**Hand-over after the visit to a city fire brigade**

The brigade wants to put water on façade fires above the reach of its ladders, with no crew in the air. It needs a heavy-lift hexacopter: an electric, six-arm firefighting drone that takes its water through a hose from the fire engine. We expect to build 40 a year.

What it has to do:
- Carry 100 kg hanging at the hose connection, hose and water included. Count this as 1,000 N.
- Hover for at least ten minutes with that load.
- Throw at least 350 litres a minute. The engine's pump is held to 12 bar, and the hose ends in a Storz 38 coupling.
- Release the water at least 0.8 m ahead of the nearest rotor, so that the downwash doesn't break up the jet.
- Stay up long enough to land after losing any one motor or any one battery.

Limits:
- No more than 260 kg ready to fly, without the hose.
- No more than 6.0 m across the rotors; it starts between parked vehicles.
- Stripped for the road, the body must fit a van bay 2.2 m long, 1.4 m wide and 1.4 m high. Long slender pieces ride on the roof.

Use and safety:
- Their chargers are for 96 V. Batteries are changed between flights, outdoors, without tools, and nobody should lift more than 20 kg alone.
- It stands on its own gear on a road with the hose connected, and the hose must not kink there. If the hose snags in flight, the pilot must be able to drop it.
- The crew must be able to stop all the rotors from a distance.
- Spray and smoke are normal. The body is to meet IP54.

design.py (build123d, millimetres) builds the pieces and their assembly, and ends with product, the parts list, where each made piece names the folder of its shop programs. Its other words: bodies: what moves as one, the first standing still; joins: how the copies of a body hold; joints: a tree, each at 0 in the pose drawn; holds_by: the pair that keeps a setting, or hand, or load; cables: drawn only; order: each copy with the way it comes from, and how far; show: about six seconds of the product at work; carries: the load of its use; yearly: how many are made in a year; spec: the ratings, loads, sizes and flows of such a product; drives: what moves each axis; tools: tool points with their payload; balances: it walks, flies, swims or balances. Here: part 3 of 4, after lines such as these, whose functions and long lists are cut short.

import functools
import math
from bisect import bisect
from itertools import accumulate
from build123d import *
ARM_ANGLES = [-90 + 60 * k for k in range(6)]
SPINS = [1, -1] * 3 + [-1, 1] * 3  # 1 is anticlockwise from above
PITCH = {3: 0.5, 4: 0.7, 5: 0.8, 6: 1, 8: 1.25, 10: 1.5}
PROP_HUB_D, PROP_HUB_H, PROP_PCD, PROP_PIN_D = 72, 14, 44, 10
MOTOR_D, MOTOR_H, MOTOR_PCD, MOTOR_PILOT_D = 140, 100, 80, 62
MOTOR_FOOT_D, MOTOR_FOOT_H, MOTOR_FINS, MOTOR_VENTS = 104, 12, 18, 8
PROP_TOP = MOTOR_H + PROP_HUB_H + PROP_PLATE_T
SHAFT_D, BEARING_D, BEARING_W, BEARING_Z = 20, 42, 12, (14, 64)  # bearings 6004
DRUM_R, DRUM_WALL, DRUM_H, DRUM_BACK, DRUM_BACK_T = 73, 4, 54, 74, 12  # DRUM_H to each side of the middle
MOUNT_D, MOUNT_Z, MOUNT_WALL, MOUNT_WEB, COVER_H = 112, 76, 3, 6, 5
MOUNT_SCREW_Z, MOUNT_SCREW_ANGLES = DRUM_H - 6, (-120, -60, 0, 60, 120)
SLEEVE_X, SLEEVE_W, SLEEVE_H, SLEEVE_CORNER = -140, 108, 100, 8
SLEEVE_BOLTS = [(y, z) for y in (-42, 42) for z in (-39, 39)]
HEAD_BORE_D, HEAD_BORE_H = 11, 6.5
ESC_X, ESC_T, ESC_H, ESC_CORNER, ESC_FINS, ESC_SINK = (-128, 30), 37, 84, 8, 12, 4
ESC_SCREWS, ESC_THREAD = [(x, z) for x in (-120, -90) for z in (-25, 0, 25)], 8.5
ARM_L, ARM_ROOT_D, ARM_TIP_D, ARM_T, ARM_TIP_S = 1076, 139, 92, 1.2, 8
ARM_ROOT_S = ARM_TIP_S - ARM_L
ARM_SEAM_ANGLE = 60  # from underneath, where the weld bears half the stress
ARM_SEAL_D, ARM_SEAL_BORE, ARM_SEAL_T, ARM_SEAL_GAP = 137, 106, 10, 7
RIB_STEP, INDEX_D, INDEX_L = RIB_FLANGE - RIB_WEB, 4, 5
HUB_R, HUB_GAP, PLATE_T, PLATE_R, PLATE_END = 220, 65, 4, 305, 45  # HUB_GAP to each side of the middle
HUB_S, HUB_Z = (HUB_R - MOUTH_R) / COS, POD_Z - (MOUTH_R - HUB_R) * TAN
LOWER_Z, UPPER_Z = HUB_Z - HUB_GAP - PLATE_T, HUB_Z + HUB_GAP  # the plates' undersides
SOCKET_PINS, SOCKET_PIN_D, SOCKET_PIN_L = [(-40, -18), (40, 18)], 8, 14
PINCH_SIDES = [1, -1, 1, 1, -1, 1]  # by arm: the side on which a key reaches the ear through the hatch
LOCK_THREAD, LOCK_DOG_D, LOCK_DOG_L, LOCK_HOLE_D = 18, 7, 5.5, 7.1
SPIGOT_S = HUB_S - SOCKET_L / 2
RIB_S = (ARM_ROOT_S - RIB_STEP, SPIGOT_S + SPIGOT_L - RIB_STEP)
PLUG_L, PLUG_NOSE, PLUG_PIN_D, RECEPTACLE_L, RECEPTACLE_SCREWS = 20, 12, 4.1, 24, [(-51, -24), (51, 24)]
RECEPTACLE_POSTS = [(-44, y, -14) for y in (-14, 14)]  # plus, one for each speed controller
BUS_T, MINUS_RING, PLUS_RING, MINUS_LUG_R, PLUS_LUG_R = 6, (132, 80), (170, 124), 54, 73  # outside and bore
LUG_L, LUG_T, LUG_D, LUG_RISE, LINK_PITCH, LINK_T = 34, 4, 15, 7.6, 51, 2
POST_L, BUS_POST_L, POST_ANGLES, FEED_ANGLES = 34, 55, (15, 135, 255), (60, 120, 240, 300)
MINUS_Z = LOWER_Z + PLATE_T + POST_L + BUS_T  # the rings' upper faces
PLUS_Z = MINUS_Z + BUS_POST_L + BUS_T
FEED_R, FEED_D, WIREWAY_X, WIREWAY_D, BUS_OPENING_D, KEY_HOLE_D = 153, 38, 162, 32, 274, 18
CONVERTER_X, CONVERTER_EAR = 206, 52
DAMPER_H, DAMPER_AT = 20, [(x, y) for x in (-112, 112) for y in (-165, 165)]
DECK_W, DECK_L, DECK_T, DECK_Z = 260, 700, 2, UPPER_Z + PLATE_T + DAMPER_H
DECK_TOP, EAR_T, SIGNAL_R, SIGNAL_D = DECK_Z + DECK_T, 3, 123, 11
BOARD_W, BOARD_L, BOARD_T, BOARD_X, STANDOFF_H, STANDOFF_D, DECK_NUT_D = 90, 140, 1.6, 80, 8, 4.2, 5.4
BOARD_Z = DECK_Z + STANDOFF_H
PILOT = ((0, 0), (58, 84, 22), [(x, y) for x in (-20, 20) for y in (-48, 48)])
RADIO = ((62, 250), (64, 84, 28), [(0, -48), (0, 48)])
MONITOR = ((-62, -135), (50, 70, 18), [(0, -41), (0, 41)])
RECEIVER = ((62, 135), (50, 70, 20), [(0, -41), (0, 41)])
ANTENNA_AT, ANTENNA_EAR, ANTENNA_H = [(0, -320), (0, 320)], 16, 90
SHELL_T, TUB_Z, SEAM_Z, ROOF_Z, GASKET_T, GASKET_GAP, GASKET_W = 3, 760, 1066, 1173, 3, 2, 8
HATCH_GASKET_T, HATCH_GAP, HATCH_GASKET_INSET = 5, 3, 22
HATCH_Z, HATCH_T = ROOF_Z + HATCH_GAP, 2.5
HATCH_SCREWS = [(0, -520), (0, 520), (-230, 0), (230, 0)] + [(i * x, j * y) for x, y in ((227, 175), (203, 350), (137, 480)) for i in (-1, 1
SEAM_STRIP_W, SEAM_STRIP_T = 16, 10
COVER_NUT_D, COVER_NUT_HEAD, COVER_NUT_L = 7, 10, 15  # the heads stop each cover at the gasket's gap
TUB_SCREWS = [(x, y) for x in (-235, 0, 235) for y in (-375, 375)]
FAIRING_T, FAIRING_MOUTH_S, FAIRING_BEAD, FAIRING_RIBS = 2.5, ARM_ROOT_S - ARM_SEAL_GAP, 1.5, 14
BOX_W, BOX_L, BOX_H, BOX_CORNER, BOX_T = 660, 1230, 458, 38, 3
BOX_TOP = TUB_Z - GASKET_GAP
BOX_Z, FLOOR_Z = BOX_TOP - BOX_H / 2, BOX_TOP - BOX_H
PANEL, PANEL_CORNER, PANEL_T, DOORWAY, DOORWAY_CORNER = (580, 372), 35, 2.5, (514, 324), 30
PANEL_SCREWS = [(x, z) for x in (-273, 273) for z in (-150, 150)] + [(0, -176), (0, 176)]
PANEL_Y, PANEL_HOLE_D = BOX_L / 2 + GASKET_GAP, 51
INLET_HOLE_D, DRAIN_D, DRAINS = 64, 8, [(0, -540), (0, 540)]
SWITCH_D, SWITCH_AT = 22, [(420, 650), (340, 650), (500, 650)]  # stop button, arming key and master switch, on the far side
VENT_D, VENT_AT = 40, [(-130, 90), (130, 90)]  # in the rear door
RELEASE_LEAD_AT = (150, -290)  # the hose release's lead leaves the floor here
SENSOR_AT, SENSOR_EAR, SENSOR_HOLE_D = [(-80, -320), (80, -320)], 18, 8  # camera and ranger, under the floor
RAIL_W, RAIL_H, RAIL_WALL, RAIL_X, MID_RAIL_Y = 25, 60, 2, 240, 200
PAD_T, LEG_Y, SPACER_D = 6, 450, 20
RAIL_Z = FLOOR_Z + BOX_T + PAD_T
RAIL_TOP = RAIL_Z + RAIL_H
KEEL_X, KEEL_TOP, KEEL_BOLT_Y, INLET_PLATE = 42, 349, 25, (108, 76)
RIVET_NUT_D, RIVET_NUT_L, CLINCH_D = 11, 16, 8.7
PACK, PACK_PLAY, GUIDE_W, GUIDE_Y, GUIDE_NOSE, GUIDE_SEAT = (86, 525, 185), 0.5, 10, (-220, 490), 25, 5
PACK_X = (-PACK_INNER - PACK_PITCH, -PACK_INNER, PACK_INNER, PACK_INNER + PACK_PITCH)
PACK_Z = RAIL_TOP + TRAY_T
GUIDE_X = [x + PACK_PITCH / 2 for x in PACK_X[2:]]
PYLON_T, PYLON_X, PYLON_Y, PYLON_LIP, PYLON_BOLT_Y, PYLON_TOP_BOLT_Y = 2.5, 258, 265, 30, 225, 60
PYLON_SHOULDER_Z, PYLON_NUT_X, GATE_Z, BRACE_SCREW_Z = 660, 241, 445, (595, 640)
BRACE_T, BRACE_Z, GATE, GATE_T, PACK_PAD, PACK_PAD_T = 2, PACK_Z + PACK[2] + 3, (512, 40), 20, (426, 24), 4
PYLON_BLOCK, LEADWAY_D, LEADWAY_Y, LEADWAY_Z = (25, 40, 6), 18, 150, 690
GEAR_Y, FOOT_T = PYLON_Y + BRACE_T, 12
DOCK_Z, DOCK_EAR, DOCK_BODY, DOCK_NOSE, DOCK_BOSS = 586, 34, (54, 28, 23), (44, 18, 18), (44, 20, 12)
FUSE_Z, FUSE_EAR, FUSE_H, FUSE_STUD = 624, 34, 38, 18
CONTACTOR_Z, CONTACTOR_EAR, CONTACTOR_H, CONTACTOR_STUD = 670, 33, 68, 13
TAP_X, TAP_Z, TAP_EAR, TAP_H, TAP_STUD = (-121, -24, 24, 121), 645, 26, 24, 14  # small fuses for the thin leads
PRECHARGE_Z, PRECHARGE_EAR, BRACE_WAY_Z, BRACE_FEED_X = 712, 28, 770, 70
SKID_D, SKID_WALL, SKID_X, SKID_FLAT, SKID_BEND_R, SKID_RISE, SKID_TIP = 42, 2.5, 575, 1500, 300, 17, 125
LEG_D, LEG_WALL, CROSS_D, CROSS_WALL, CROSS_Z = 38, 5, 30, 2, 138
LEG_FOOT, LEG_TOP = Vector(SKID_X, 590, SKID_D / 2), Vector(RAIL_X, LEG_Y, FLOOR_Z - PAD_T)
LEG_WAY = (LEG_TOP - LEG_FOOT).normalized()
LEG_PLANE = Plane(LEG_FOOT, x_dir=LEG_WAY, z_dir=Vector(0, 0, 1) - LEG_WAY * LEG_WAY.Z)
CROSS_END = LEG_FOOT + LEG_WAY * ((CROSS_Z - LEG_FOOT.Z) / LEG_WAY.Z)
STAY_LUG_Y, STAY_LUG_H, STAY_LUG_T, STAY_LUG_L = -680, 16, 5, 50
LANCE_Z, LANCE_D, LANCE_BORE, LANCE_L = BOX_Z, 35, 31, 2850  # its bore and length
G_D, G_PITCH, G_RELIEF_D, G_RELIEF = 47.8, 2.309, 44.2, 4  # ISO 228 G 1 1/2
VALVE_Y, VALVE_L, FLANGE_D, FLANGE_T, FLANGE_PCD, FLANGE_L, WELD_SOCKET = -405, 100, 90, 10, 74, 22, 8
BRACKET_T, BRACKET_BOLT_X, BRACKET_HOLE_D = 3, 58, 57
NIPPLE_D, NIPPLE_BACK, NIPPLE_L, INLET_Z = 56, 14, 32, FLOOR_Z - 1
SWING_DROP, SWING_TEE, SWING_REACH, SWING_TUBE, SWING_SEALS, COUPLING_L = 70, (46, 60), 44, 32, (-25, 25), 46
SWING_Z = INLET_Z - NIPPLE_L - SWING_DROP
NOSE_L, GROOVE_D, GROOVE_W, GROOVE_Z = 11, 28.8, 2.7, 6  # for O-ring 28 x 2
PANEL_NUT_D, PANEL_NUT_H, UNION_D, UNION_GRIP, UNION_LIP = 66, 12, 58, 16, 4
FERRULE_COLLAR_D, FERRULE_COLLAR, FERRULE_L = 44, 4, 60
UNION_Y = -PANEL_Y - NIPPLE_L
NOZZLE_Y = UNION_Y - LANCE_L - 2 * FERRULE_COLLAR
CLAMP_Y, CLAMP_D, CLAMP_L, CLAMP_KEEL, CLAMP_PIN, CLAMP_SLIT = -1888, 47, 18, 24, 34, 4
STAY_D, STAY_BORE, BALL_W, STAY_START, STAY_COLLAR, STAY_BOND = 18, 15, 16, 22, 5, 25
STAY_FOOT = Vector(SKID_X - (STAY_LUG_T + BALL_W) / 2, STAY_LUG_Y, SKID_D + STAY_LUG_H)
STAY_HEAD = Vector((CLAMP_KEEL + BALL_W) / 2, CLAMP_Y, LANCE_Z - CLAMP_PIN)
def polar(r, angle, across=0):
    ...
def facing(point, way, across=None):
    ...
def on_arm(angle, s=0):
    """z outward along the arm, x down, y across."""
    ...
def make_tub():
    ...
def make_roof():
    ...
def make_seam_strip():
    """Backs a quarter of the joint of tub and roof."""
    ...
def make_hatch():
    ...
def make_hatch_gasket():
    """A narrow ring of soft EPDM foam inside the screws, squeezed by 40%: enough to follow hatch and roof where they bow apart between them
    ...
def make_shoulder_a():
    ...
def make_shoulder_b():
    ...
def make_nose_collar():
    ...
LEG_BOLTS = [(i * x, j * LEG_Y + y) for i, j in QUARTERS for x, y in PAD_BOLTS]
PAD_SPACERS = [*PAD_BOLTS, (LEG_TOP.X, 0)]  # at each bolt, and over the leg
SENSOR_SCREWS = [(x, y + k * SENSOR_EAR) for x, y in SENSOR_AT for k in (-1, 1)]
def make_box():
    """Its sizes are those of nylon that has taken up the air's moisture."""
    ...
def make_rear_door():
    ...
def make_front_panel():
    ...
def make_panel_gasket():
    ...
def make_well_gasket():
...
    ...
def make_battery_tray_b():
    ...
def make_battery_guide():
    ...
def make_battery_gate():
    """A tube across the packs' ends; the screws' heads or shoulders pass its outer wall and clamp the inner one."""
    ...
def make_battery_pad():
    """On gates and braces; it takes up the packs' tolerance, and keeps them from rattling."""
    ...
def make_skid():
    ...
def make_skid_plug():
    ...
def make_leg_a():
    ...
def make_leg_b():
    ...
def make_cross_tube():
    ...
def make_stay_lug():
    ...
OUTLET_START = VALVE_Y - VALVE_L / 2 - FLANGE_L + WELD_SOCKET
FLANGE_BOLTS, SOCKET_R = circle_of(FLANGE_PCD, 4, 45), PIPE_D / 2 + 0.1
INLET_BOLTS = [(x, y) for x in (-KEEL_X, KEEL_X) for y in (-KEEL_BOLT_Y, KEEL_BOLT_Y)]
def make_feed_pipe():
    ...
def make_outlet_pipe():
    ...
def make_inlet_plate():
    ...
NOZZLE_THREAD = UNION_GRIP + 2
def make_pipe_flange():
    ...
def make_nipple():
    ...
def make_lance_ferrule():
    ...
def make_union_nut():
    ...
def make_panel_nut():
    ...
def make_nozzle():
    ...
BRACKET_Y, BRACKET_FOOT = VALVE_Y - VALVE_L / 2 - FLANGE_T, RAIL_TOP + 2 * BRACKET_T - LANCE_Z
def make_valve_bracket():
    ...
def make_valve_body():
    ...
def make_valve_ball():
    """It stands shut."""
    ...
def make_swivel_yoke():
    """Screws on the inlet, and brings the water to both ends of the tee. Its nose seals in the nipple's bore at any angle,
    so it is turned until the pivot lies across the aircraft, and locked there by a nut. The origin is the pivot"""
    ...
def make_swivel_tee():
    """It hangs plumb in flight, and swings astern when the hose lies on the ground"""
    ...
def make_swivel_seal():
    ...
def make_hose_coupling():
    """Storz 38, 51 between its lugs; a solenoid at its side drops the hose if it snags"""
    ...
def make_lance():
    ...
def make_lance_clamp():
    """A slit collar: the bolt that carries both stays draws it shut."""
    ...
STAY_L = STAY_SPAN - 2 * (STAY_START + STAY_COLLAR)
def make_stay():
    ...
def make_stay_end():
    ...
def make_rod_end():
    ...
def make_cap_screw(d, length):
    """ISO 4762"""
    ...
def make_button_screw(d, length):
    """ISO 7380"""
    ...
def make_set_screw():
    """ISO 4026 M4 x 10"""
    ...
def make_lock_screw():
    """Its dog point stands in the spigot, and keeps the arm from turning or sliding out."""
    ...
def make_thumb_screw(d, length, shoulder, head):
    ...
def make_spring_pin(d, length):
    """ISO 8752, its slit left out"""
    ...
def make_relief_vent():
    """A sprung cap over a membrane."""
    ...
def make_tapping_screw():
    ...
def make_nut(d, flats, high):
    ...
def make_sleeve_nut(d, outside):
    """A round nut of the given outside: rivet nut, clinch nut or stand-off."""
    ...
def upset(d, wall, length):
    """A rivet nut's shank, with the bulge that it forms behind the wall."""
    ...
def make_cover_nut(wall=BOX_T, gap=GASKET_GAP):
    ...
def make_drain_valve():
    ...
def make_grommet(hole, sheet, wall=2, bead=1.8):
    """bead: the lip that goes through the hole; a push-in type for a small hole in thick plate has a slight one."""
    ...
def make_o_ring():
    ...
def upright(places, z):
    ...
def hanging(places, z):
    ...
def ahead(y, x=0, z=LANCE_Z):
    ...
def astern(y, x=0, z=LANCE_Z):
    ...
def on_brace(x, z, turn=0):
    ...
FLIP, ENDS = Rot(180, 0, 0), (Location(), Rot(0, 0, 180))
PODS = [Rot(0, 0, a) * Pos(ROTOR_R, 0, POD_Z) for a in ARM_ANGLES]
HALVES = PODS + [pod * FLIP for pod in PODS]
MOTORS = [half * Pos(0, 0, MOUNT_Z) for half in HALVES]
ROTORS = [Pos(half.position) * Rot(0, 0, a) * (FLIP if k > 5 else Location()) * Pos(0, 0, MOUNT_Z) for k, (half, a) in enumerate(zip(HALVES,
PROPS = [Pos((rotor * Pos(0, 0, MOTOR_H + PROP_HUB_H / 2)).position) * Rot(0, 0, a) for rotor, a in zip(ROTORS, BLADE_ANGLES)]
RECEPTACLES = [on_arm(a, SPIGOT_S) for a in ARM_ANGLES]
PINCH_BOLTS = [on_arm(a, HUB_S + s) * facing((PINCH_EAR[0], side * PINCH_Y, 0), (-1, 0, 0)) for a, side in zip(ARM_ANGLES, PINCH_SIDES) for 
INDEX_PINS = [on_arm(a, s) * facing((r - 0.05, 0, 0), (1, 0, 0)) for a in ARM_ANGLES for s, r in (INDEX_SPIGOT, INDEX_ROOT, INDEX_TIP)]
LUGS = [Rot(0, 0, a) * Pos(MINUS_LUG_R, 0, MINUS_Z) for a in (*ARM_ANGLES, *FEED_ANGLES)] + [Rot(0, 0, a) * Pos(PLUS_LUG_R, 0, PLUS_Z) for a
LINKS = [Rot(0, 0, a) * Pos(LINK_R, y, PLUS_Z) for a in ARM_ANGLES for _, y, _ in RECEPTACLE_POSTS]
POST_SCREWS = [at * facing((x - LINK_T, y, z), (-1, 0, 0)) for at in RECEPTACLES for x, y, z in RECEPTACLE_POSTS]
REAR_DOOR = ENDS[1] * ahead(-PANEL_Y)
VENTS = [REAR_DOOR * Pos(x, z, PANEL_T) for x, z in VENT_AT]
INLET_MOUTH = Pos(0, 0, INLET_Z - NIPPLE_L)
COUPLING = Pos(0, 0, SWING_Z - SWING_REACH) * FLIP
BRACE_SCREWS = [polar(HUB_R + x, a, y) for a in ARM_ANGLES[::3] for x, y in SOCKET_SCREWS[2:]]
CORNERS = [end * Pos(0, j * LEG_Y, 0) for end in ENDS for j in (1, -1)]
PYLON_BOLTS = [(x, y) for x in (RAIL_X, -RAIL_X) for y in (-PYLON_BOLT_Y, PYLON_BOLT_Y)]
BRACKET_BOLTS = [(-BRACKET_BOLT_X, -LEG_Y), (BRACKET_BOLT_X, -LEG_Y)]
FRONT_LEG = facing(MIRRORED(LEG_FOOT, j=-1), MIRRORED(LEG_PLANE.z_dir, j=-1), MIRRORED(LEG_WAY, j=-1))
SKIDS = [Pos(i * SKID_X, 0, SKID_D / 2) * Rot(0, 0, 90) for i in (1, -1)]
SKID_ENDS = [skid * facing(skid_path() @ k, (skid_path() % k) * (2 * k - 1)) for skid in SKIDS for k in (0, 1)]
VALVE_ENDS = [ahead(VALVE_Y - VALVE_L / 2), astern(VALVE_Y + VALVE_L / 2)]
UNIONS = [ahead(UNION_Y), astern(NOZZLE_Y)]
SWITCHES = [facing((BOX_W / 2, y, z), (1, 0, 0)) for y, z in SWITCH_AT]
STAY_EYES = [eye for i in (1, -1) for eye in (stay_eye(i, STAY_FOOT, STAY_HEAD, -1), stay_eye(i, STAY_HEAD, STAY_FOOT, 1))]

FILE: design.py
# the head's and the nut's x, then y and z
STAY_PINS = [(i * (SKID_X + STAY_LUG_T / 2), i * (STAY_FOOT.X - BALL_W / 2), STAY_FOOT.Y, STAY_FOOT.Z) for i in (1, -1)]
CLAMP_BOLT = (STAY_HEAD.X + BALL_W / 2, -STAY_HEAD.X - BALL_W / 2, STAY_HEAD.Y, STAY_HEAD.Z)

if __name__ == "__main__":
    arm, root_rib, inner_rib, spigot, tip_insert, arm_plug = make_arm(), make_root_rib(), make_inner_rib(), make_spigot(), make_tip_insert(), make_arm_plug()
    sleeve, drum, mount, cover, controller, prop_plate = make_pod_sleeve(), make_pod_drum(), make_motor_mount(), make_pod_cover(), make_speed_controller(), make_prop_plate()
    stator, winding, bearing, magnets, rotor = make_motor_stator(), make_motor_winding(), make_motor_bearing(), make_motor_magnets(), make_motor_rotor()
    propeller_ccw, propeller_cw, shoulder_a, shoulder_b, collar = make_propeller_ccw(), make_propeller_cw(), make_shoulder_a(), make_shoulder_b(), make_nose_collar()
    socket, socket_b, receptacle, lug, insulator, bus_post = make_arm_socket(), make_arm_socket_b(), make_arm_receptacle(), make_lug(), make_insulator(), make_bus_post()
    controller_fuse, lock_screw, socket_pin, index_pin = make_controller_fuse(), make_lock_screw(), make_spring_pin(SOCKET_PIN_D, SOCKET_PIN_L), make_spring_pin(INDEX_D, INDEX_L)
    seam_strip, leg_spacer, vent, door_screw, gate_screw = make_seam_strip(), make_leg_spacer(), make_relief_vent(), make_thumb_screw(5, 16, 5, 20), make_thumb_screw(6, 12, GATE_T + 4, 24)
    contactor, fuse, converter, antenna, damper = make_contactor(), make_fuse(), make_converter(), make_antenna(), make_damper()
    long_rail, end_rail, mid_rail, keel, corner_plate = make_long_rail(), make_end_rail(), make_mid_rail(), make_keel(), make_corner_plate()
    pylon, guide, gate, battery, battery_plug = make_pylon(), make_battery_guide(), make_battery_gate(), make_battery(), make_battery_plug()
    skid, skid_plug, leg_a, leg_b, cross_tube, leg_pad, stay_lug = make_skid(), make_skid_plug(), make_leg_a(), make_leg_b(), make_cross_tube(), make_leg_pad(), make_stay_lug()
    pipe_flange, nipple, ferrule, union_nut, o_ring = make_pipe_flange(), make_nipple(), make_lance_ferrule(), make_union_nut(), make_o_ring()
    swivel_seal, panel_nut = make_swivel_seal(), make_panel_nut()
    stay, stay_end, rod_end, panel_gasket, battery_pad, tapping_screw = make_stay(), make_stay_end(), make_rod_end(), make_panel_gasket(), make_battery_pad(), make_tapping_screw()
    arm_seal, set_screw, tap_fuse, pylon_block, drain_valve = make_arm_seal(), make_set_screw(), make_tap_fuse(), make_pylon_block(), make_drain_valve()
    cover_nut, hatch_nut, rivet_nut = make_cover_nut(), make_cover_nut(SHELL_T, HATCH_GAP), make_sleeve_nut(8, upset(RIVET_NUT_D, RAIL_WALL, RIVET_NUT_L))
    deck_nut = make_sleeve_nut(4, [(DECK_NUT_D / 2, -0.9), (DECK_NUT_D / 2, 0), (3.95, 0), (3.95, 2)])
    clinch_nut = make_sleeve_nut(6, [(CLINCH_D / 2, -0.9), (CLINCH_D / 2, 0), (5.5, 0), (5.5, 4)])
    feed_grommet, loom_grommet, brace_grommet, deck_grommet = make_grommet(FEED_D, PLATE_T), make_grommet(WIREWAY_D, PLATE_T), make_grommet(FEED_D, BRACE_T), make_grommet(SIGNAL_D, DECK_T)
    pylon_grommet, standoff = make_grommet(LEADWAY_D, PYLON_T), make_sleeve_nut(3, [(STANDOFF_D / 2, 0), (STANDOFF_D / 2, STANDOFF_H)])

    assembly = Compound(children=[
        Pos(0, 0, BOX_Z) * make_box(),  # Box-1
        ahead(-PANEL_Y) * make_front_panel(),  # Front panel-1
        REAR_DOOR * make_rear_door(),  # Rear door-1
        *[REAR_DOOR * at * door_screw for at in upright(PANEL_SCREWS, PANEL_T)],  # Door screw
        *[at * vent for at in VENTS],  # Relief vent
        *[at * Pos(0, 0, -PANEL_T - 6) * make_nut(VENT_D, 46, 6) for at in VENTS],  # Vent nut
        *[end * astern(-PANEL_Y) * panel_gasket for end in ENDS],  # Panel gasket
        Pos(0, 0, BOX_TOP) * make_well_gasket(),  # Well gasket-1
        Pos(0, 0, FLOOR_Z) * make_grommet(INLET_HOLE_D, BOX_T, (INLET_HOLE_D - NIPPLE_D) / 2 + 1),  # Inlet grommet-1
        Pos(*RELEASE_LEAD_AT, FLOOR_Z + BOX_T) * FLIP * make_grommet(SIGNAL_D, BOX_T, 3.5, bead=0.6),  # Floor grommet-1
        *[at * drain_valve for at in upright(DRAINS, FLOOR_Z)],  # Drain valve
        *[end * ahead(-BOX_L / 2, x, BOX_Z + z) * cover_nut for end in ENDS for x, z in PANEL_SCREWS],  # Cover nut
        *[at * cover_nut for at in upright(TUB_SCREWS, BOX_TOP)],  # Cover nut
        *[at * hatch_nut for at in upright(HATCH_SCREWS, ROOF_Z)],  # Hatch nut
        *[ahead(-PANEL_Y - PANEL_T, x, BOX_Z + z) * make_button_screw(5, 16) for x, z in PANEL_SCREWS],  # Cover screw
        *[at * make_button_screw(5, 16) for at in upright(TUB_SCREWS, TUB_Z + SHELL_T) + upright(HATCH_SCREWS, HATCH_Z + HATCH_T)],  # Cover screw
        make_tub(),  # Tub-1
        make_roof(),  # Roof-1
        *[end * at * seam_strip for end in ENDS for at in (Pos(0, 0, SEAM_Z + 2 - SEAM_STRIP_T), Pos(0, 0, SEAM_Z + 2) * FLIP)],  # Seam strip
        make_hatch(),  # Hatch-1
        Pos(0, 0, ROOF_Z - (HATCH_GASKET_T - HATCH_GAP) / 2) * make_hatch_gasket(),  # Hatch gasket-1
        *[on_arm(a, FAIRING_MOUTH_S) * shoulder_a for a in ARM_ANGLES[2::3]],  # Shoulder A
        *[on_arm(a, FAIRING_MOUTH_S) * shoulder_b for a in ARM_ANGLES[1::3]],  # Shoulder B
        *[on_arm(a, FAIRING_MOUTH_S) * collar for a in ARM_ANGLES[::3]],  # Nose collar

        *[on_arm(a, ARM_ROOT_S) * Rot(0, 0, ARM_SEAM_ANGLE) * arm for a in ARM_ANGLES],  # Arm
        *[on_arm(a, ARM_ROOT_S + (ARM_SEAL_T - ARM_SEAL_GAP) / 2) * FLIP * arm_seal for a in ARM_ANGLES],  # Arm seal
        *[on_arm(a, RIB_S[0]) * root_rib for a in ARM_ANGLES],  # Root rib
        *[on_arm(a, RIB_S[1]) * inner_rib for a in ARM_ANGLES],  # Inner rib
        *[on_arm(a, SPIGOT_S) * spigot for a in ARM_ANGLES],  # Spigot
        *[at * index_pin for at in INDEX_PINS],  # Index pin
        *[on_arm(a) * tip_insert for a in ARM_ANGLES],  # Tip insert
        *[at * arm_plug for at in RECEPTACLES],  # Arm plug
        *[at * facing((0, j * PLUG_PIN_TOP, PLUG_L / 2), (0, j, 0)) * set_screw for at in RECEPTACLES for j in (-1, 1)],  # Plug screw
        *[pod * sleeve for pod in PODS],  # Pod sleeve
        *[pod * drum for pod in PODS],  # Pod drum
        *[pod * facing((SLEEVE_X + HEAD_BORE_H, y, z), (-1, 0, 0)) * make_cap_screw(6, 70) for pod in PODS for y, z in SLEEVE_BOLTS],  # Sleeve screw
        *[pod * facing(TIP_BOLT + (0, HEAD_BORE_H - SLEEVE_W / 2, 0), (0, -1, 0)) * make_cap_screw(6, 100) for pod in PODS],  # Tip bolt
        *[half * controller for half in HALVES],  # Speed controller
        *[half * facing((x, SLEEVE_W / 2 + ESC_T - ESC_SINK, z), (0, 1, 0)) * make_cap_screw(4, 40) for half in HALVES for x, z in ESC_SCREWS],  # Controller screw
        *[half * mount for half in HALVES],  # Motor mount
        *[half * Pos(0, 0, DRUM_H) * cover for half in HALVES],  # Pod cover
        *[half * facing((*polar(DRUM_R, a), MOUNT_SCREW_Z), (*polar(1, a), 0)) * make_button_screw(4, 10) for half in HALVES for a in MOUNT_SCREW_ANGLES],  # Mount screw
        *[at * stator for at in MOTORS],  # Motor stator

        *[at * winding for at in MOTORS],  # Motor winding
        *[at * Pos(0, 0, z) * bearing for at in MOTORS for z in BEARING_Z],  # Motor bearing
        *[at * rotor for at in ROTORS],  # Motor rotor
        *[at * magnets for at in ROTORS],  # Motor magnets
        *[at * screw * make_cap_screw(6, 16) for at in MOTORS for screw in hanging(MOTOR_SCREWS, -MOUNT_WEB)],  # Motor screw
        *[at * propeller_ccw for at, spin in zip(PROPS, SPINS) if spin > 0],  # Propeller CCW
        *[at * propeller_cw for at, spin in zip(PROPS, SPINS) if spin < 0],  # Propeller CW
        *[at * Pos(0, 0, MOTOR_H + PROP_HUB_H) * prop_plate for at in ROTORS],  # Propeller plate
        *[at * screw * make_button_screw(6, 30) for at in ROTORS for screw in upright(PROP_SCREWS, PROP_TOP)],  # Propeller screw

        Pos(0, 0, LOWER_Z) * make_lower_plate(),  # Lower plate-1
        Pos(0, 0, UPPER_Z) * make_upper_plate(),  # Upper plate-1
        *[at * feed_grommet for at in upright([polar(FEED_R, a) for a in FEED_ANGLES], LOWER_Z)],  # Feed grommet
        *[Pos(x, 0, z) * loom_grommet for z in (LOWER_Z, UPPER_Z) for x in (-WIREWAY_X, WIREWAY_X)],  # Loom grommet
        *[at * deck_grommet for at in upright(SIGNAL_HOLES, DECK_Z)],  # Deck grommet
        *[on_arm(a, HUB_S) * socket for a, side in zip(ARM_ANGLES, PINCH_SIDES) if side > 0],  # Arm socket
        *[on_arm(a, HUB_S) * socket_b for a, side in zip(ARM_ANGLES, PINCH_SIDES) if side < 0],  # Arm socket B
        *[at * socket_pin for at in upright(PLATE_PINS, UPPER_Z + PLATE_T) + hanging(PLATE_PINS, LOWER_Z)],  # Socket pin
        *[at * make_cap_screw(6, 12) for at in upright(PLATE_SCREWS, UPPER_Z + PLATE_T) + hanging([p for p in PLATE_SCREWS if p not in BRACE_SCREWS], LOWER_Z)],  # Plate screw
        *[at * make_cap_screw(6, 14) for at in hanging(BRACE_SCREWS, LOWER_Z - BRACE_T)],  # Brace screw
        *[at * make_cap_screw(8, 30) for at in PINCH_BOLTS],  # Pinch bolt
        *[at * lock_screw for at in upright(LOCK_SCREWS, UPPER_Z + PLATE_T)],  # Lock screw
        *[at * receptacle for at in RECEPTACLES],  # Arm receptacle
        *[at * screw * make_cap_screw(4, 10) for at in RECEPTACLES for screw in hanging(RECEPTACLE_SCREWS, -4)],  # Receptacle screw
        Pos(0, 0, MINUS_Z - BUS_T) * make_busbar(),  # Busbar-1
        Pos(0, 0, PLUS_Z - BUS_T) * make_plus_busbar(),  # Plus busbar-1
        *[at * insulator for at in upright(POSTS, LOWER_Z + PLATE_T)],  # Insulator
        *[at * bus_post for at in upright(POSTS, MINUS_Z)],  # Bus post
        *[at * make_cap_screw(5, 12) for at in hanging(POSTS, LOWER_Z) + upright(POSTS, PLUS_Z)],  # Insulator screw
        *[at * lug for at in LUGS],  # Cable lug
        *[at * Pos(0, 0, LUG_T) * make_cap_screw(6, 10) for at in LUGS],  # Lug screw
        *[at * controller_fuse for at in LINKS],  # Controller fuse
        *[at * make_cap_screw(6, 8) for at in upright(LINK_THREADS, PLUS_Z + LINK_T) + POST_SCREWS],  # Fuse screw
        *[on_brace(x, CONTACTOR_Z, 90) * contactor for x in PACK_X],  # Contactor
        *[on_brace(x, FUSE_Z) * fuse for x in PACK_X],  # Fuse
        on_brace(0, PRECHARGE_Z, 90) * make_precharge_unit(),  # Precharge unit-1
        *[on_brace(x, TAP_Z, 90) * tap_fuse for x in TAP_X],  # Tap fuse
        on_brace(0, TAP_Z, 90) * tap_fuse,  # Precharge fuse-1
        *[astern(GEAR_Y + FOOT_T, x, z) * make_cap_screw(4, 16) for x, z in GEAR_SCREWS],  # Unit screw
        *[ahead(PYLON_Y, x, z) * deck_nut for x, z in GEAR_SCREWS],  # Brace nut
        *[on_brace(i * BRACE_FEED_X, BRACE_WAY_Z) * brace_grommet for i in (-1, 1)],  # Brace grommet
        on_brace(0, BRACE_WAY_Z) * make_grommet(LEADWAY_D, BRACE_T),  # Coil grommet-1
        *[Pos(i * CONVERTER_X, 0, UPPER_Z + PLATE_T) * converter for i in (1, -1)],  # Converter
        *[at * damper for at in upright(DAMPER_AT, UPPER_Z + PLATE_T)],  # Damper
        Pos(0, 0, DECK_Z) * make_deck(),  # Deck-1
        Pos(*PILOT[0], DECK_TOP) * make_flight_controller(),  # Flight controller-1
        Pos(*RADIO[0], DECK_TOP) * make_radio(),  # Radio-1
        Pos(*MONITOR[0], DECK_TOP) * make_power_monitor(),  # Power monitor-1
        Pos(*RECEIVER[0], DECK_TOP) * make_stop_receiver(),  # Stop receiver-1
        *[at * antenna for at in upright(ANTENNA_AT, DECK_TOP)],  # Antenna
        *[at * make_cap_screw(4, 8) for at in upright(MODULE_SCREWS, DECK_TOP + EAR_T) + upright(DAMPER_AT, DECK_TOP) + upright(CONVERTER_SCREWS, UPPER_Z + PLATE_T + EAR_T)],  # Module screw
        *[at * deck_nut for at in hanging(MODULE_SCREWS, DECK_Z)],  # Deck nut
        *[at * standoff for at in upright(BOARD_POSTS, DECK_Z)],  # Standoff
        Pos(-BOARD_X, 0, BOARD_Z) * make_hub_board(),  # Hub board-1
        Pos(BOARD_X, 0, BOARD_Z) * make_safety_board(),  # Safety board-1
        *[at * make_button_screw(3, 6) for at in upright(BOARD_POSTS, BOARD_Z + BOARD_T)],  # Board screw

        *[Pos(x, 0, RAIL_TOP) * Rot(0, 0, 90) * long_rail for x in (RAIL_X, -RAIL_X)],  # Long rail
        *[Pos(0, y, RAIL_TOP) * end_rail for y in (-LEG_Y, LEG_Y)],  # End rail
        *[Pos(0, y, RAIL_TOP) * mid_rail for y in (-MID_RAIL_Y, MID_RAIL_Y)],  # Mid rail
        *[Pos(x, 0, KEEL_TOP) * Rot(0, 0, 90) * keel for x in (KEEL_X, -KEEL_X)],  # Keel
        *[at * Pos(0, 0, FLOOR_Z + BOX_T) * corner_plate for at in CORNERS],  # Corner plate
        *[at * place * leg_spacer for at in CORNERS for place in upright(PAD_SPACERS, FLOOR_Z)],  # Leg spacer
        *[at * rivet_nut for at in upright(PYLON_BOLTS + BRACKET_BOLTS, RAIL_TOP) + upright(INLET_BOLTS, KEEL_TOP)],  # Rivet nut
        *[at * make_cap_screw(8, 20) for at in upright(BRACKET_BOLTS, RAIL_TOP + BRACKET_T) + upright(INLET_BOLTS, KEEL_TOP + PAD_T)],  # Frame bolt
        *[at * pylon_block for at in upright(PYLON_BOLTS, RAIL_TOP + PYLON_T) + hanging(PYLON_TOP_BOLTS, LOWER_Z - PYLON_T)],  # Pylon block
        *[at * make_cap_screw(8, 25) for at in upright(PYLON_BOLTS, RAIL_TOP + PYLON_T + PYLON_BLOCK[2]) + upright(PYLON_TOP_BOLTS, LOWER_Z + PLATE_T)],  # Pylon bolt
        *[end * facing((PYLON_X, 0, 0), (-1, 0, 0), (0, -1, 0)) * pylon for end in ENDS],  # Pylon
        *[facing((i * PYLON_X, j * LEADWAY_Y, LEADWAY_Z), (-i, 0, 0)) * pylon_grommet for i, j in ((1, 1), (1, -1), (-1, -1))],  # Pylon grommet
        *[end * place(k * (PYLON_Y - PYLON_T), PYLON_NUT_X, z) * clinch_nut for end in ENDS for place, k in ((astern, -1), (ahead, 1)) for z in PYLON_NUTS_Z],  # Clinch nut
        ahead(-PYLON_Y, 0, 0) * make_brace(),  # Brace-1
        ENDS[1] * ahead(-PYLON_Y, 0, 0) * make_rear_brace(),  # Rear brace-1
        *[end * ahead(-PYLON_Y - GATE_T, 0, GATE_Z) * gate for end in ENDS],  # Battery gate
        *[end * at * battery_pad for at in (astern(-PYLON_Y, 0, GATE_Z), Pos(0, 15 - PYLON_Y, BRACE_Z) * FLIP) for end in ENDS],  # Battery pad
        *[ahead(-PYLON_Y - RAIL_WALL, i * PYLON_NUT_X, GATE_Z) * make_cap_screw(6, 12) for i in (-1, 1)],  # Pylon screw
        *[end * ahead(-GEAR_Y, i * PYLON_NUT_X, z) * make_cap_screw(6, 12) for end in ENDS for z in BRACE_SCREW_Z for i in (-1, 1)],  # Pylon screw
        *[astern(PYLON_Y + RAIL_WALL, i * PYLON_NUT_X, GATE_Z) * gate_screw for i in (-1, 1)],  # Gate screw
        Pos(0, 0, RAIL_TOP) * make_battery_tray(),  # Battery tray-1
        Pos(0, 0, RAIL_TOP) * make_battery_tray_b(),  # Battery tray B-1
        *[Pos(i * x, 0, PACK_Z) * guide for i in (1, -1) for x in GUIDE_X],  # Battery guide
        *[Pos(i * x, y, PACK_Z + GUIDE_SEAT) * tapping_screw for i in (1, -1) for x, y in GUIDE_SCREWS],  # Guide screw
        *[Pos(x, 0, PACK_Z) * battery for x in PACK_X],  # Battery
        *[on_brace(x, DOCK_Z) * battery_plug for x in PACK_X],  # Battery plug
        Pos(*SENSOR_AT[0], FLOOR_Z) * make_camera(),  # Camera-1
        Pos(*SENSOR_AT[1], FLOOR_Z) * make_ranger(),  # Ranger-1
        *[at * make_cap_screw(5, 12) for at in upright(SENSOR_SCREWS, FLOOR_Z + BOX_T)],  # Sensor screw
        SWITCHES[0] * make_stop_button(),  # Stop button-1
        SWITCHES[1] * make_arming_key(),  # Arming key-1
        SWITCHES[2] * make_master_switch(),  # Master switch-1
        *[at * Pos(0, 0, -BOX_T - 5) * make_nut(SWITCH_D, 27, 5) for at in SWITCHES],  # Switch nut

        *[at * skid for at in SKIDS],  # Skid
        *[at * skid_plug for at in SKID_ENDS],  # Skid plug
        *[end * LEG_PLANE.location * leg_a for end in ENDS],  # Leg A
        *[end * FRONT_LEG * leg_b for end in ENDS],  # Leg B
        *[end * Pos(0, CROSS_END.Y, CROSS_Z) * cross_tube for end in ENDS],  # Cross tube
        *[at * Pos(0, 0, LEG_TOP.Z) * leg_pad for at in CORNERS],  # Leg pad
        *[at * make_cap_screw(8, 30) for at in hanging(LEG_BOLTS, LEG_TOP.Z)],  # Leg bolt
        *[at * make_nut(8, 13, 9.2) for at in upright(LEG_BOLTS, RAIL_Z) + hanging(PYLON_TOP_BOLTS, LOWER_Z - PYLON_T - PYLON_BLOCK[2])],  # Frame nut
        *[facing((i * SKID_X - STAY_LUG_T / 2, STAY_LUG_Y, SKID_D), (1, 0, 0), (0, 1, 0)) * stay_lug for i in (1, -1)],  # Stay lug

        make_feed_pipe(),  # Feed pipe-1
        Pos(0, 0, KEEL_TOP) * make_inlet_plate(),  # Inlet plate-1
        *[at * nipple for at in (ahead(-PANEL_Y), Pos(0, 0, INLET_Z) * FLIP)],  # Nipple
        Pos(0, 0, SWING_Z) * make_swivel_yoke(),  # Swivel yoke-1
        Pos(0, 0, SWING_Z) * make_swivel_tee(),  # Swivel tee-1
        *[facing((x, 0, SWING_Z), (1, 0, 0)) * swivel_seal for x in SWING_SEALS],  # Swivel seal
        COUPLING * make_hose_coupling(),  # Hose coupling-1
        *[at * pipe_flange for at in VALVE_ENDS],  # Pipe flange
        ahead(VALVE_Y) * make_valve_body(),  # Valve body-1
        ahead(VALVE_Y) * make_valve_ball(),  # Valve ball-1
        *[VALVE_ENDS[0] * at * make_cap_screw(6, 25) for at in upright(FLANGE_BOLTS, FLANGE_T + BRACKET_T)],  # Bracket screw
        *[VALVE_ENDS[1] * at * make_cap_screw(6, 20) for at in upright(FLANGE_BOLTS, FLANGE_T)],  # Flange screw
        ahead(BRACKET_Y) * make_valve_bracket(),  # Valve bracket-1
        ahead(OUTLET_START) * make_outlet_pipe(),  # Outlet pipe-1
        ahead(-PANEL_Y - PANEL_T) * panel_nut,  # Panel nut-1
        INLET_MOUTH * Pos(0, 0, UNION_GRIP) * panel_nut,  # Panel nut-2
        *[at * Pos(0, 0, GROOVE_Z) * o_ring for at in VALVE_ENDS + [union * FLIP for union in UNIONS] + [INLET_MOUTH]],  # O-ring
        *[at * ferrule for at in UNIONS],  # Lance ferrule
        *[at * union_nut for at in UNIONS],  # Union nut
        ahead(UNION_Y - FERRULE_COLLAR) * make_lance(),  # Lance-1
        ahead(NOZZLE_Y) * make_nozzle(),  # Nozzle-1
        ahead(CLAMP_Y + CLAMP_L / 2) * make_lance_clamp(),  # Lance clamp-1
        *[at * Pos(0, 0, STAY_START + STAY_COLLAR) * stay for at in STAY_EYES[::2]],  # Stay
        *[at * Pos(0, 0, STAY_START) * stay_end for at in STAY_EYES],  # Stay end
        *[at * rod_end for at in STAY_EYES],  # Rod end
        *[at * Pos(0, 0, STAY_START - 3.2) * make_nut(6, 10, 3.2) for at in STAY_EYES],  # Rod end nut
        *[facing((head, y, z), (head, 0, 0)) * make_cap_screw(6, 30) for head, _, y, z in STAY_PINS],  # Stay bolt
        facing((CLAMP_BOLT[0], *CLAMP_BOLT[2:]), (1, 0, 0)) * make_cap_screw(6, 65),  # Clamp bolt-1
        *[facing((nut, y, z), (nut - head, 0, 0)) * make_nut(6, 10, 7) for head, nut, y, z in STAY_PINS + [CLAMP_BOLT]],  # Stay nut
    ])


# ================================================================ the product
def copies(name, first, last=None):
    return [f"{name}-{k}" for k in range(first, (last or first) + 1)]


def share(name, k, count):
    """The copies of a piece that belong to the k-th of several like units."""
    return copies(name, k * count + 1, (k + 1) * count)


def made(name, material, finish, **more):
    return {name: {"folder": name.lower().replace(" ", "_"), "material": material, "finish": finish, **more}}


def bought(name, what, finish, material, grams, **more):
    return {name: {"bought": what, "finish": finish, "material": material, "grams": grams, **more}}


def tapped(d, places, z0, z1, male=False, pitch=None):
    return [{"male": male, "d": d, "pitch": pitch or PITCH[d], "from": [x, y, z0], "to": [x, y, z1]} for x, y in places]


def pipe_thread(z0, z1, male):
    return tapped(G_D, [(0, 0)], z0, z1, male, G_PITCH)


RED, BLACK, BRIGHT = "#f0261e paint", "#17171a anodised aluminium", "aluminium"
ALU, SHEET, STRONG, STEEL, MIDDLE = "aluminium 6061-T6", "aluminium 5052-H32", "aluminium 7075-T6", "stainless steel 304", [(0, 0)]
MOTOR = "brushless outrunner motor 140 x 100, 100 V, 43 rpm/V, 16 kW, 32 N m, 36 slots, 42 magnets, two sealed bearings 6004"
SWIVEL = "single-plane swing joint DN32, G1 1/2 female with a sealing nose to male, 25 bar, 5 kN pull, sealed"
VALVE = "ball valve DN25 PN40 with gear motor actuator 12 V 10 W, 15 N m, 4 s, with limit switches, shuts when unpowered"
STANDARD = {"Cover screw": "ISO7380 M5x16", "Sleeve screw": "ISO4762 M6x70", "Tip bolt": "ISO4762 M6x100", "Controller screw": "ISO4762 M4x40", "Mount screw": "ISO7380 M4x10",
            "Motor screw": "ISO4762 M6x16", "Propeller screw": "ISO7380 M6x30", "Plate screw": "ISO4762 M6x12", "Brace screw": "ISO4762 M6x14", "Pinch bolt": "ISO4762 M8x30",
            "Receptacle screw": "ISO4762 M4x10", "Insulator screw": "ISO4762 M5x12", "Lug screw": "ISO4762 M6x10", "Unit screw": "ISO4762 M4x16", "Module screw": "ISO4762 M4x8",
            "Standoff": "STANDOFF M3x8", "Board screw": "ISO7380 M3x6", "Frame bolt": "ISO4762 M8x20", "Clinch nut": "CLINCH M6", "Pylon screw": "ISO4762 M6x12",
            "Guide screw": "TAPPING 3.5x13", "Leg bolt": "ISO4762 M8x30", "Frame nut": "ISO7040 M8", "Bracket screw": "ISO4762 M6x25", "Flange screw": "ISO4762 M6x20",
            "O-ring": "ORING 28x2", "Rod end nut": "ISO4035 M6", "Stay bolt": "ISO4762 M6x30", "Clamp bolt": "ISO4762 M6x65", "Stay nut": "ISO7040 M6",
            "Plug screw": "ISO4026 M4x10", "Sensor screw": "ISO4762 M5x12", "Deck nut": "CLINCH M4", "Pylon bolt": "ISO4762 M8x25", "Brace nut": "CLINCH M4", "Fuse screw": "ISO4762 M6x8"}

PIECES = {name: entry for piece in [
    made("Box", "PA6", RED), made("Front panel", SHEET, RED), made("Rear door", SHEET, RED),
    made("Tub", "ABS", RED), made("Roof", "ABS", RED), made("Seam strip", "ABS", "black plastic"), made("Hatch", "ABS", "#4a5468 paint"),
    *(made(name, "foam", "black rubber") for name in ("Panel gasket", "Hatch gasket", "Battery pad", "Well gasket")), made("Arm seal", "foam", "#e0261e rubber"),
    made("Shoulder A", "ABS", RED), made("Shoulder B", "ABS", RED), made("Nose collar", "PA12", RED),
    made("Arm", SHEET, RED), made("Root rib", ALU, BRIGHT), made("Inner rib", ALU, BRIGHT), made("Spigot", ALU, BRIGHT), made("Tip insert", ALU, BRIGHT),
    made("Pod sleeve", ALU, BLACK), made("Pod drum", ALU, BLACK), made("Motor mount", ALU, BRIGHT), made("Pod cover", "PA12", "black plastic"), made("Propeller plate", ALU, BRIGHT),
    made("Lower plate", STRONG, BLACK), made("Upper plate", STRONG, BLACK), made("Arm socket", ALU, BRIGHT), made("Arm socket B", ALU, BRIGHT),
    made("Busbar", "copper", "tinned copper"), made("Plus busbar", "copper", "tinned copper"), made("Deck", ALU, BLACK),
    made("Hub board", "FR4", "green"), made("Safety board", "FR4", "green"),
    *(made(name, ALU, BRIGHT) for name in ("Long rail", "End rail", "Mid rail", "Keel", "Corner plate", "Leg spacer", "Battery gate", "Pylon block", "Feed pipe", "Outlet pipe", "Inlet plate", "Pipe flange", "Lance ferrule")),
    *(made(name, SHEET, BRIGHT) for name in ("Pylon", "Brace", "Rear brace", "Battery tray", "Battery tray B", "Valve bracket")), made("Battery guide", "acetal (POM)", "white plastic"),
    *(made(name, ALU, RED) for name in ("Skid", "Skid plug", "Leg A", "Leg B", "Cross tube", "Leg pad", "Stay lug", "Lance clamp")), made("Stay end", ALU, BLACK),
    made("Nipple", ALU, BRIGHT, threads=pipe_thread(G_RELIEF, NIPPLE_L, True)), made("Nozzle", ALU, BLACK, threads=pipe_thread(0, NOZZLE_THREAD, True)),
    made("Union nut", STEEL, "stainless steel", threads=pipe_thread(-UNION_GRIP, 0, False)), made("Panel nut", STEEL, "stainless steel", threads=pipe_thread(0, PANEL_NUT_H, False)),
    bought("Motor stator", MOTOR, BLACK, ALU, 560, threads=tapped(6, MOTOR_SCREWS, 0, MOTOR_FOOT_H)), bought("Motor winding", MOTOR, "copper", "copper", 1650),
    bought("Motor bearing", MOTOR, "steel", "bearing steel 100Cr6", 69), bought("Motor magnets", MOTOR, "nickel", "steel", 570),
    bought("Motor rotor", MOTOR, "#26262a anodised aluminium", ALU, 680, threads=tapped(6, PROP_SCREWS, MOTOR_H, MOTOR_H - 12)),
    bought("Propeller CCW", "carbon propeller 59 x 22 inch, two blades, anticlockwise", "#202226 plastic", "carbon fibre", 580),
    bought("Propeller CW", "carbon propeller 59 x 22 inch, two blades, clockwise", "#202226 plastic", "carbon fibre", 580),
    bought("Speed controller", "potted motor speed controller 60-120 V, 200 A, isolated pulse input and speed output, IP67", BLACK, ALU, 720),
    bought("Arm plug", "keyed blind-mate plug, 4 poles 200 A and 8 signal pins", "orange plastic", "PA6-GF30", 190,
           threads=[{"male": False, "d": 4, "pitch": PITCH[4], "from": [0, j * PLUG_THREAD[0], PLUG_L / 2], "to": [0, j * PLUG_THREAD[1], PLUG_L / 2]} for j in (-1, 1)]),
    bought("Socket pin", f"heavy spring pin ISO 8752 {SOCKET_PIN_D} x {SOCKET_PIN_L}", "zinc steel", "spring steel", 3.4),
    bought("Index pin", f"stainless spring pin ISO 8752 {INDEX_D} x {INDEX_L}", "stainless steel", "stainless spring steel 301", 0.3),
    bought("Lock screw", "socket cap screw M10 x 18 with a dog point 7 x 5.5", "zinc steel", "steel", 24, threads=tapped(10, MIDDLE, 0, -LOCK_THREAD, True)),
    bought("Door screw", "captive knurled thumb screw M5 x 16", "stainless steel", STEEL, 26, threads=tapped(5, MIDDLE, 0, -16, True)),
    bought("Gate screw", "captive knurled thumb screw M6 x 12, shoulder 10 x 24", "stainless steel", STEEL, 49, threads=tapped(6, MIDDLE, 0, -12, True)),
    bought("Relief vent", "battery pressure relief vent M40x1.5, opens at 50 mbar, IP67", "black plastic", "PA6-GF30", 28, threads=tapped(VENT_D, MIDDLE, 0, -14, True, 1.5)),
    bought("Vent nut", "lock nut M40x1.5", "black plastic", "PA6-GF30", 5, threads=tapped(VENT_D, MIDDLE, 0, 6, False, 1.5)),
    bought("Drain valve", f"rubber duckbill drain for a hole of {DRAIN_D}", "black rubber", "rubber EPDM", 0.5),
    bought("Arm receptacle", "keyed blind-mate receptacle, 4 poles 200 A and 8 signal pins, plus on two M6 posts", "orange plastic", "PA6-GF30", 170,
           threads=[{"male": False, "d": 6, "pitch": PITCH[6], "from": [x, y, z], "to": [x + 10, y, z]} for x, y, z in RECEPTACLE_POSTS]),
    bought("Insulator", "busbar insulator 14 x 34, M5, 600 V", "#8a2a1c plastic", "bakelite", 12, threads=tapped(5, MIDDLE, 0, 12) + tapped(5, MIDDLE, POST_L, POST_L - 12)),
    bought("Bus post", "insulating stand-off 12 x 55, M5 stud and socket, 600 V", "#8a2a1c plastic", "bakelite", 16, threads=tapped(5, MIDDLE, 0, -14, True) + tapped(5, MIDDLE, BUS_POST_L, BUS_POST_L - 12)),
    bought("Cable lug", "narrow tinned copper tube lug M6, for 70 mm2", "tinned copper", "copper", 24),
    bought("Controller fuse", "bolt-down fuse 200 A 120 V DC, M6 holes 51 apart", "white plastic", "PA6-GF30", 16),
    bought("Contactor", "sealed DC contactor 120 V 500 A, coil 12 V 3 W, with an auxiliary make contact", "black plastic", "PA6-GF30", 430),
    bought("Fuse", "bolt-down fuse 450 A 125 V DC in its holder", "white plastic", "PA6-GF30", 90),
    bought("Tap fuse", "fuse 5 A 250 V DC, 20 kA, in a holder with a blocking diode", "black plastic", "PA6-GF30", 25), bought("Precharge fuse", "fuse 5 A 250 V DC, 20 kA, in its holder", "black plastic", "PA6-GF30", 22),
    bought("Precharge unit", "precharge relay with 22 ohm resistor for 2 kJ, 120 V, coil 12 V 1 W", "gold anodised aluminium", ALU, 140),
    bought("Converter", "isolated DC-DC converter 60-120 V to 12 V 8 A and 5 V 4 A, each output current-limited", BLACK, ALU, 230),
    bought("Damper", "silicone gel bobbin mount 20 x 20, 4 N/mm, M4 stud and socket", "black rubber", "silicone", 12, threads=tapped(4, MIDDLE, 0, -6, True) + tapped(4, MIDDLE, DAMPER_H, DAMPER_H - 8)),
    *(bought(f"{name} grommet", f"rubber grommet for a hole of {hole} in sheet of {sheet}", "black rubber", "rubber EPDM", round(hole / 10, 1))
      for name, hole, sheet in (("Feed", FEED_D, PLATE_T), ("Loom", WIREWAY_D, PLATE_T), ("Brace", FEED_D, BRACE_T), ("Coil", LEADWAY_D, BRACE_T), ("Deck", SIGNAL_D, DECK_T),
                                ("Pylon", LEADWAY_D, PYLON_T), ("Inlet", INLET_HOLE_D, BOX_T), ("Floor", SIGNAL_D, BOX_T))),
    bought("Flight controller", "flight controller 5 V 4 W with two supply inlets, three inertial units, barometer, 12 pulse outputs, 6 serial ports", "#3a3f48 anodised aluminium", ALU, 110),
    bought("Radio", "fan-cooled control and video radio 12 V 12 W", "black plastic", ALU, 140), bought("Power monitor", "battery monitor 5 V 1 W, four packs, isolated voltage input, serial", "black plastic", "ABS", 50),
    bought("Stop receiver", "radio emergency stop receiver 12 V 1 W, two latching break contacts 5 A", "yellow plastic", "ABS", 80),
    bought("Antenna", "satellite receiver with helix antenna and compass 5 V 1 W, serial", "black plastic", "ABS", 45),
    bought("Battery", "lithium-ion battery pack 26S, 96 V 29 Ah, 500 A peak, with protection board, thermistors and blind-mate socket", "#30343a plastic", "PC", 15000),
    bought("Battery plug", "floating blind-mate battery plug, 2 poles 500 A with data pins", "orange plastic", "PA6-GF30", 120),
    bought("Camera", "zoom and thermal camera 12 V 6 W, IP66", "dark grey paint", ALU, 320, threads=tapped(5, [(0, -SENSOR_EAR), (0, SENSOR_EAR)], 0, -12)),
    bought("Ranger", "laser ranger 5 V 1 W, 40 m, serial, IP66", "black plastic", "ABS", 80, threads=tapped(5, [(0, -SENSOR_EAR), (0, SENSOR_EAR)], 0, -12)),
    bought("Stop button", "latching emergency stop switch 22 mm, two poles 24 V 5 A, IP65", "red plastic", "PA6", 45, threads=tapped(SWITCH_D, MIDDLE, 0, -16, True, 1)),
    bought("Arming key", "key switch 22 mm, two poles 24 V 5 A, IP65", "chrome", "zinc", 50, threads=tapped(SWITCH_D, MIDDLE, 0, -16, True, 1)),
    bought("Master switch", "rotary switch 22 mm, two poles 125 V DC 6 A, IP65", "black plastic", "PA6", 50, threads=tapped(SWITCH_D, MIDDLE, 0, -16, True, 1)),
    bought("Switch nut", "panel switch lock nut M22x1", "nickel", "brass C360", 8, threads=tapped(SWITCH_D, MIDDLE, 0, 5, False, 1)),
    bought("Cover nut", "knurled closed-end rivet nut M5 with a spacer head 10 x 2", "stainless steel", STEEL, 3, set=True, threads=tapped(5, MIDDLE, GASKET_GAP, 1 - COVER_NUT_L)),
    bought("Hatch nut", "knurled closed-end rivet nut M5 with a spacer head 10 x 3", "stainless steel", STEEL, 3, set=True, threads=tapped(5, MIDDLE, HATCH_GAP, 1 - COVER_NUT_L)),
    bought("Rivet nut", "knurled flush rivet nut M8", "stainless steel", STEEL, 5, set=True, threads=tapped(8, MIDDLE, 0, -RIVET_NUT_L)),
    bought("Valve body", VALVE, "#2a5aa0 paint", ALU, 1250, threads=[t for k in (-1, 1) for t in tapped(6, FLANGE_BOLTS, k * VALVE_L / 2, k * (VALVE_L / 2 - 14))]),
    bought("Valve ball", VALVE, "stainless steel", STEEL, 220),
    bought("Swivel yoke", SWIVEL, BRIGHT, ALU, 430, threads=pipe_thread(SWING_DROP, SWING_DROP + UNION_GRIP, False)),
    bought("Swivel tee", SWIVEL, BRIGHT, ALU, 200, threads=pipe_thread(-SWING_TEE[0] / 2 - 2, -SWING_REACH, True)), bought("Swivel seal", SWIVEL, "black rubber", "rubber EPDM", 0.4),
    bought("Hose coupling", "Storz 38 swivel coupling, G1 1/2 female with gasket, 25 bar, with solenoid release 12 V 6 W", BRIGHT, ALU, 480, threads=pipe_thread(-16, 0, False)),
    bought("Lance", f"roll-wrapped carbon tube {LANCE_D} x {LANCE_BORE} x {LANCE_L}, lined", "#202022 plastic", "carbon fibre", 920),
    bought("Stay", f"roll-wrapped carbon tube {STAY_D} x {STAY_BORE} x {STAY_L:.0f}", "#202022 plastic", "carbon fibre", 160),
    bought("Rod end", "male rod end M6 with high-misalignment ball", "stainless steel", STEEL, 22, threads=tapped(6, MIDDLE, 14, 36, True)),
    {name: {"bought": what, **({} if name == "O-ring" else {"finish": "zinc steel"})} for name, what in STANDARD.items()}] for name, entry in piece.items()}

ROTOR_NAMES = [f"{level} rotor {k + 1}" for level in ("upper", "lower") for k in range(6)]
PROPELLERS = [f"Propeller {'CCW' if spin > 0 else 'CW'}-{SPINS[:k + 1].count(spin)}" for k, spin in enumerate(SPINS)]
FAIRINGS = ["Nose collar-1", "Shoulder B-1", "Shoulder A-1", "Nose collar-2", "Shoulder B-2", "Shoulder A-2"]
SOCKETS = [f"Arm socket{' B' * (side < 0)}-{PINCH_SIDES[:k + 1].count(side)}" for k, side in enumerate(PINCH_SIDES)]
GEAR = [("Leg A-1", "Skid-1", "Cross tube-1"), ("Leg B-1", "Skid-1", "Cross tube-2"), ("Leg A-2", "Skid-2", "Cross tube-2"), ("Leg B-2", "Skid-2", "Cross tube-1")]


def joined(how, *pairs):
    return [[a, b, how] for a, b in pairs]


# All welds are TIG. The legs bear 4.6 g beside their welds; the gear has no dampers, so the flight controller touches down at 0.25 m/s (3.6 g).
# Glue is two-part epoxy, methacrylate on the shells, and the foam's own adhesive on gaskets, pads and seals.
# Screws in tapped holes and rivet nuts take medium threadlocker, as do the panel nuts and the swing joint's thread, but not those that are undone in use; bolts with nuts have nylon inserts.
# The pinch bolts take 20 N m, and shut the sockets on the spigots.
# Rivet nuts are upset by a pulling tool, here called staking; they are threaded only below the bulge
JOINS = [
    *joined("stake", *((nut, "Box-1") for nut in copies("Cover nut", 1, 18)), *((nut, "Roof-1") for nut in copies("Hatch nut", 1, len(HATCH_SCREWS)))),
    *joined("glue", ("Panel gasket-1", "Front panel-1"), ("Panel gasket-2", "Rear door-1"), ("Well gasket-1", "Box-1"), ("Hatch gasket-1", "Roof-1"), *zip(copies("Arm seal", 1, 6), copies("Root rib", 1, 6))),
    *joined("glue", *((strip, "Tub-1") for strip in copies("Seam strip", 1, 4)), ("Roof-1", "Tub-1"), *((fairing, "Tub-1") for fairing in FAIRINGS)),
    *joined("glue", *zip(copies("Battery pad", 1, 4), [*copies("Battery gate", 1, 2), "Brace-1", "Rear brace-1"])),
    *joined("glue", *((f"{a}-{k}", f"{b}-{k}") for k in range(1, 7) for a, b in (("Root rib", "Arm"), ("Inner rib", "Arm"), ("Tip insert", "Arm"), ("Root rib", "Spigot"), ("Inner rib", "Spigot")))),
    *joined("glue", *((spacer, f"Corner plate-{k + 1}") for k in range(4) for spacer in share("Leg spacer", k, 5)), *zip(copies("Pod cover", 1, 12), copies("Motor mount", 1, 12))),
    *joined("press", *((pin, f"{name}-{k + 1}") for k in range(6) for pin, name in zip(share("Index pin", k, 3), ("Spigot", "Root rib", "Tip insert")))),
    *joined("press", *((pin, SOCKETS[k // 2 % 6]) for k, pin in enumerate(copies("Socket pin", 1, 24))), *((nut, "Rear brace-1") for nut in copies("Brace nut", 1, len(GEAR_SCREWS)))),
    *joined("weld", *((f"{name} rail-{k}", f"Long rail-{j}") for name in ("End", "Mid") for k in (1, 2) for j in (1, 2)), *((f"Keel-{k}", f"Mid rail-{j}") for k in (1, 2) for j in (1, 2)),
            *((f"Corner plate-{k + 1}", other) for k, end in enumerate((2, 1, 1, 2)) for other in (f"Long rail-{k // 2 + 1}", f"End rail-{end}"))),
    *joined("stake", *zip(copies("Rivet nut", 1, 10), [name for name in ("Long rail-1", "Long rail-2", "End rail-1", "Keel-2", "Keel-1") for _ in range(2)])),
    *joined("press", *((nut, f"Pylon-{k // 6 + 1}") for k, nut in enumerate(copies("Clinch nut", 1, 12))), *((post, "Deck-1") for post in copies("Standoff", 1, 12) + copies("Deck nut", 1, 14))),
    *joined("weld", *((leg, other) for k, (leg, *others) in enumerate(GEAR) for other in (*others, f"Leg pad-{k + 1}")), ("Stay lug-1", "Skid-1"), ("Stay lug-2", "Skid-2")),
    *joined("glue", *((plug, f"Skid-{k // 2 + 1}") for k, plug in enumerate(copies("Skid plug", 1, 4)))),
    *joined("weld", *((name, "Feed pipe-1") for name in ("Inlet plate-1", "Nipple-2", "Pipe flange-2")), *((name, "Outlet pipe-1") for name in ("Nipple-1", "Pipe flange-1"))),
    *joined("glue", ("Lance ferrule-1", "Lance-1"), ("Lance ferrule-2", "Lance-1"), *((end, f"Stay-{k // 2 + 1}") for k, end in enumerate(copies("Stay end", 1, 4)))),
    *joined("clamp", ("Lance clamp-1", "Lance-1"), *zip(SOCKETS, copies("Spigot", 1, 6))),
]


# ---------------------------------------------------------------- order of assembly
def put(names, way=None, travel=60, **more):
    step = {"put": [names] if isinstance(names, str) else names, **more}
    return {**step, "from": [round(v, 5) for v in way], "travel": travel} if way is not None else step


def group(name, *steps):
    return {"group": name, "steps": list(steps)}


def way_of(place, way=(0, 0, 1)):
    return (place * Pos(*way)).position - place.position


ABOVE, BELOW, FRONT, REAR, RIGHT, LEFT = (0, 0, 1), (0, 0, -1), (0, -1, 0), (0, 1, 0), (1, 0, 0), (-1, 0, 0)


def arm_steps(k):
    n, out = k + 1, way_of(on_arm(ARM_ANGLES[k]))
    pins, under = share("Index pin", k, 3), way_of(INDEX_PINS[3 * k])
    steps = [group(f"root {n}", put(f"Spigot-{n}"), put(f"Root rib-{n}", out, 300), put(pins[0], under, 30), put(f"Inner rib-{n}", out, 100), put(f"Arm plug-{n}", -out),
                   *(put(screw, way_of(RECEPTACLES[k], way), 20) for screw, way in zip(share("Plug screw", k, 2), (FRONT, REAR)))),
             group(f"pod {n}", put(f"Pod drum-{n}"), put(f"Pod sleeve-{n}", way_of(PODS[k], LEFT)), put(share("Sleeve screw", k, 4), way_of(PODS[k], LEFT), 80))]
    drives = []
    for m in (k, k + 6):
        up, side, c = way_of(HALVES[m]), way_of(HALVES[m], REAR), m + 1
        steps.append(group(f"motor {c}", put(f"Motor mount-{c}"), put(f"Pod cover-{c}", up),
                          put([f"Motor stator-{c}", f"Motor winding-{c}", *share("Motor bearing", m, 2), f"Motor rotor-{c}", f"Motor magnets-{c}"], up), put(share("Motor screw", m, 6), -up)))
        drives += [put(f"@motor {c}", up), *(put(screw, way_of(HALVES[m], (*polar(1, a), 0)), 30) for screw, a in zip(share("Mount screw", m, 5), MOUNT_SCREW_ANGLES)),
                   put(f"Speed controller-{c}", side), put(share("Controller screw", m, len(ESC_SCREWS)), side)]
    return steps + [group(f"arm {n}", put(f"Arm-{n}"), put(f"Tip insert-{n}", -out, ARM_L + 80), put(f"@root {n}", -out, 260), put(pins[1:], under, 20), put(f"@pod {n}", out, 100),
                          put(f"Tip bolt-{n}", way_of(PODS[k], FRONT), 110), put(f"Arm seal-{n}", -out, 600), *drives)]


GEAR_STEPS = [
    group("rear hoop", put("Cross tube-1"), put("Leg A-1", RIGHT), put("Leg B-2", LEFT), put(["Leg pad-1", "Leg pad-4"], ABOVE)),
    group("front hoop", put("Cross tube-2"), put("Leg B-1", RIGHT), put("Leg A-2", LEFT), put(["Leg pad-2", "Leg pad-3"], ABOVE)),
    group("gear", put("Skid-1"), put("@rear hoop", (LEG_WAY.X, 0, LEG_WAY.Z)), put("@front hoop", (LEG_WAY.X, 0, LEG_WAY.Z)), put("Skid-2", (LEG_WAY.X, 0, -LEG_WAY.Z)),
          put(copies("Stay lug", 1, 2), ABOVE), *(put(plug, way_of(at)) for plug, at in zip(copies("Skid plug", 1, 4), SKID_ENDS)))]
FRAME_STEPS = [
    group("feed", put("Feed pipe-1"), put("Inlet plate-1", BELOW, 80), put("Nipple-2", BELOW), put("Pipe flange-2", FRONT)),
    group("outlet", put("Outlet pipe-1"), put("Pipe flange-1", REAR), put("Nipple-1", FRONT)),
    group("valve", put(["Valve body-1", "Valve ball-1"]), put("O-ring-1", FRONT, 20), put("O-ring-2", REAR, 20)),
    group("swing joint", put(["Swivel yoke-1", "Swivel tee-1", *copies("Swivel seal", 1, 2)]), put("O-ring-5", ABOVE, 20)),
    group("frame", put("Mid rail-1"), put(copies("Keel", 1, 2), REAR), put("Mid rail-2", REAR), put("Long rail-1", RIGHT), put(copies("End rail", 1, 2), LEFT), put("Long rail-2", LEFT),
          put(copies("Corner plate", 1, 4), BELOW), put(copies("Leg spacer", 1, 20), BELOW), put(copies("Rivet nut", 1, 10), ABOVE),
          put("@feed", ABOVE, 120), put(copies("Frame bolt", 3, 6), ABOVE), put("@valve", FRONT), put(copies("Flange screw", 1, 4), REAR, 30),
          put(["Battery tray-1", "Battery tray B-1"], ABOVE, 240), put(copies("Battery guide", 1, 4), ABOVE), put(copies("Guide screw", 1, 12), ABOVE)),
    *(group(f"gate {k}", put(f"Battery gate-{k}"), put(f"Battery pad-{k}", way)) for k, way in ((1, REAR), (2, FRONT)))]
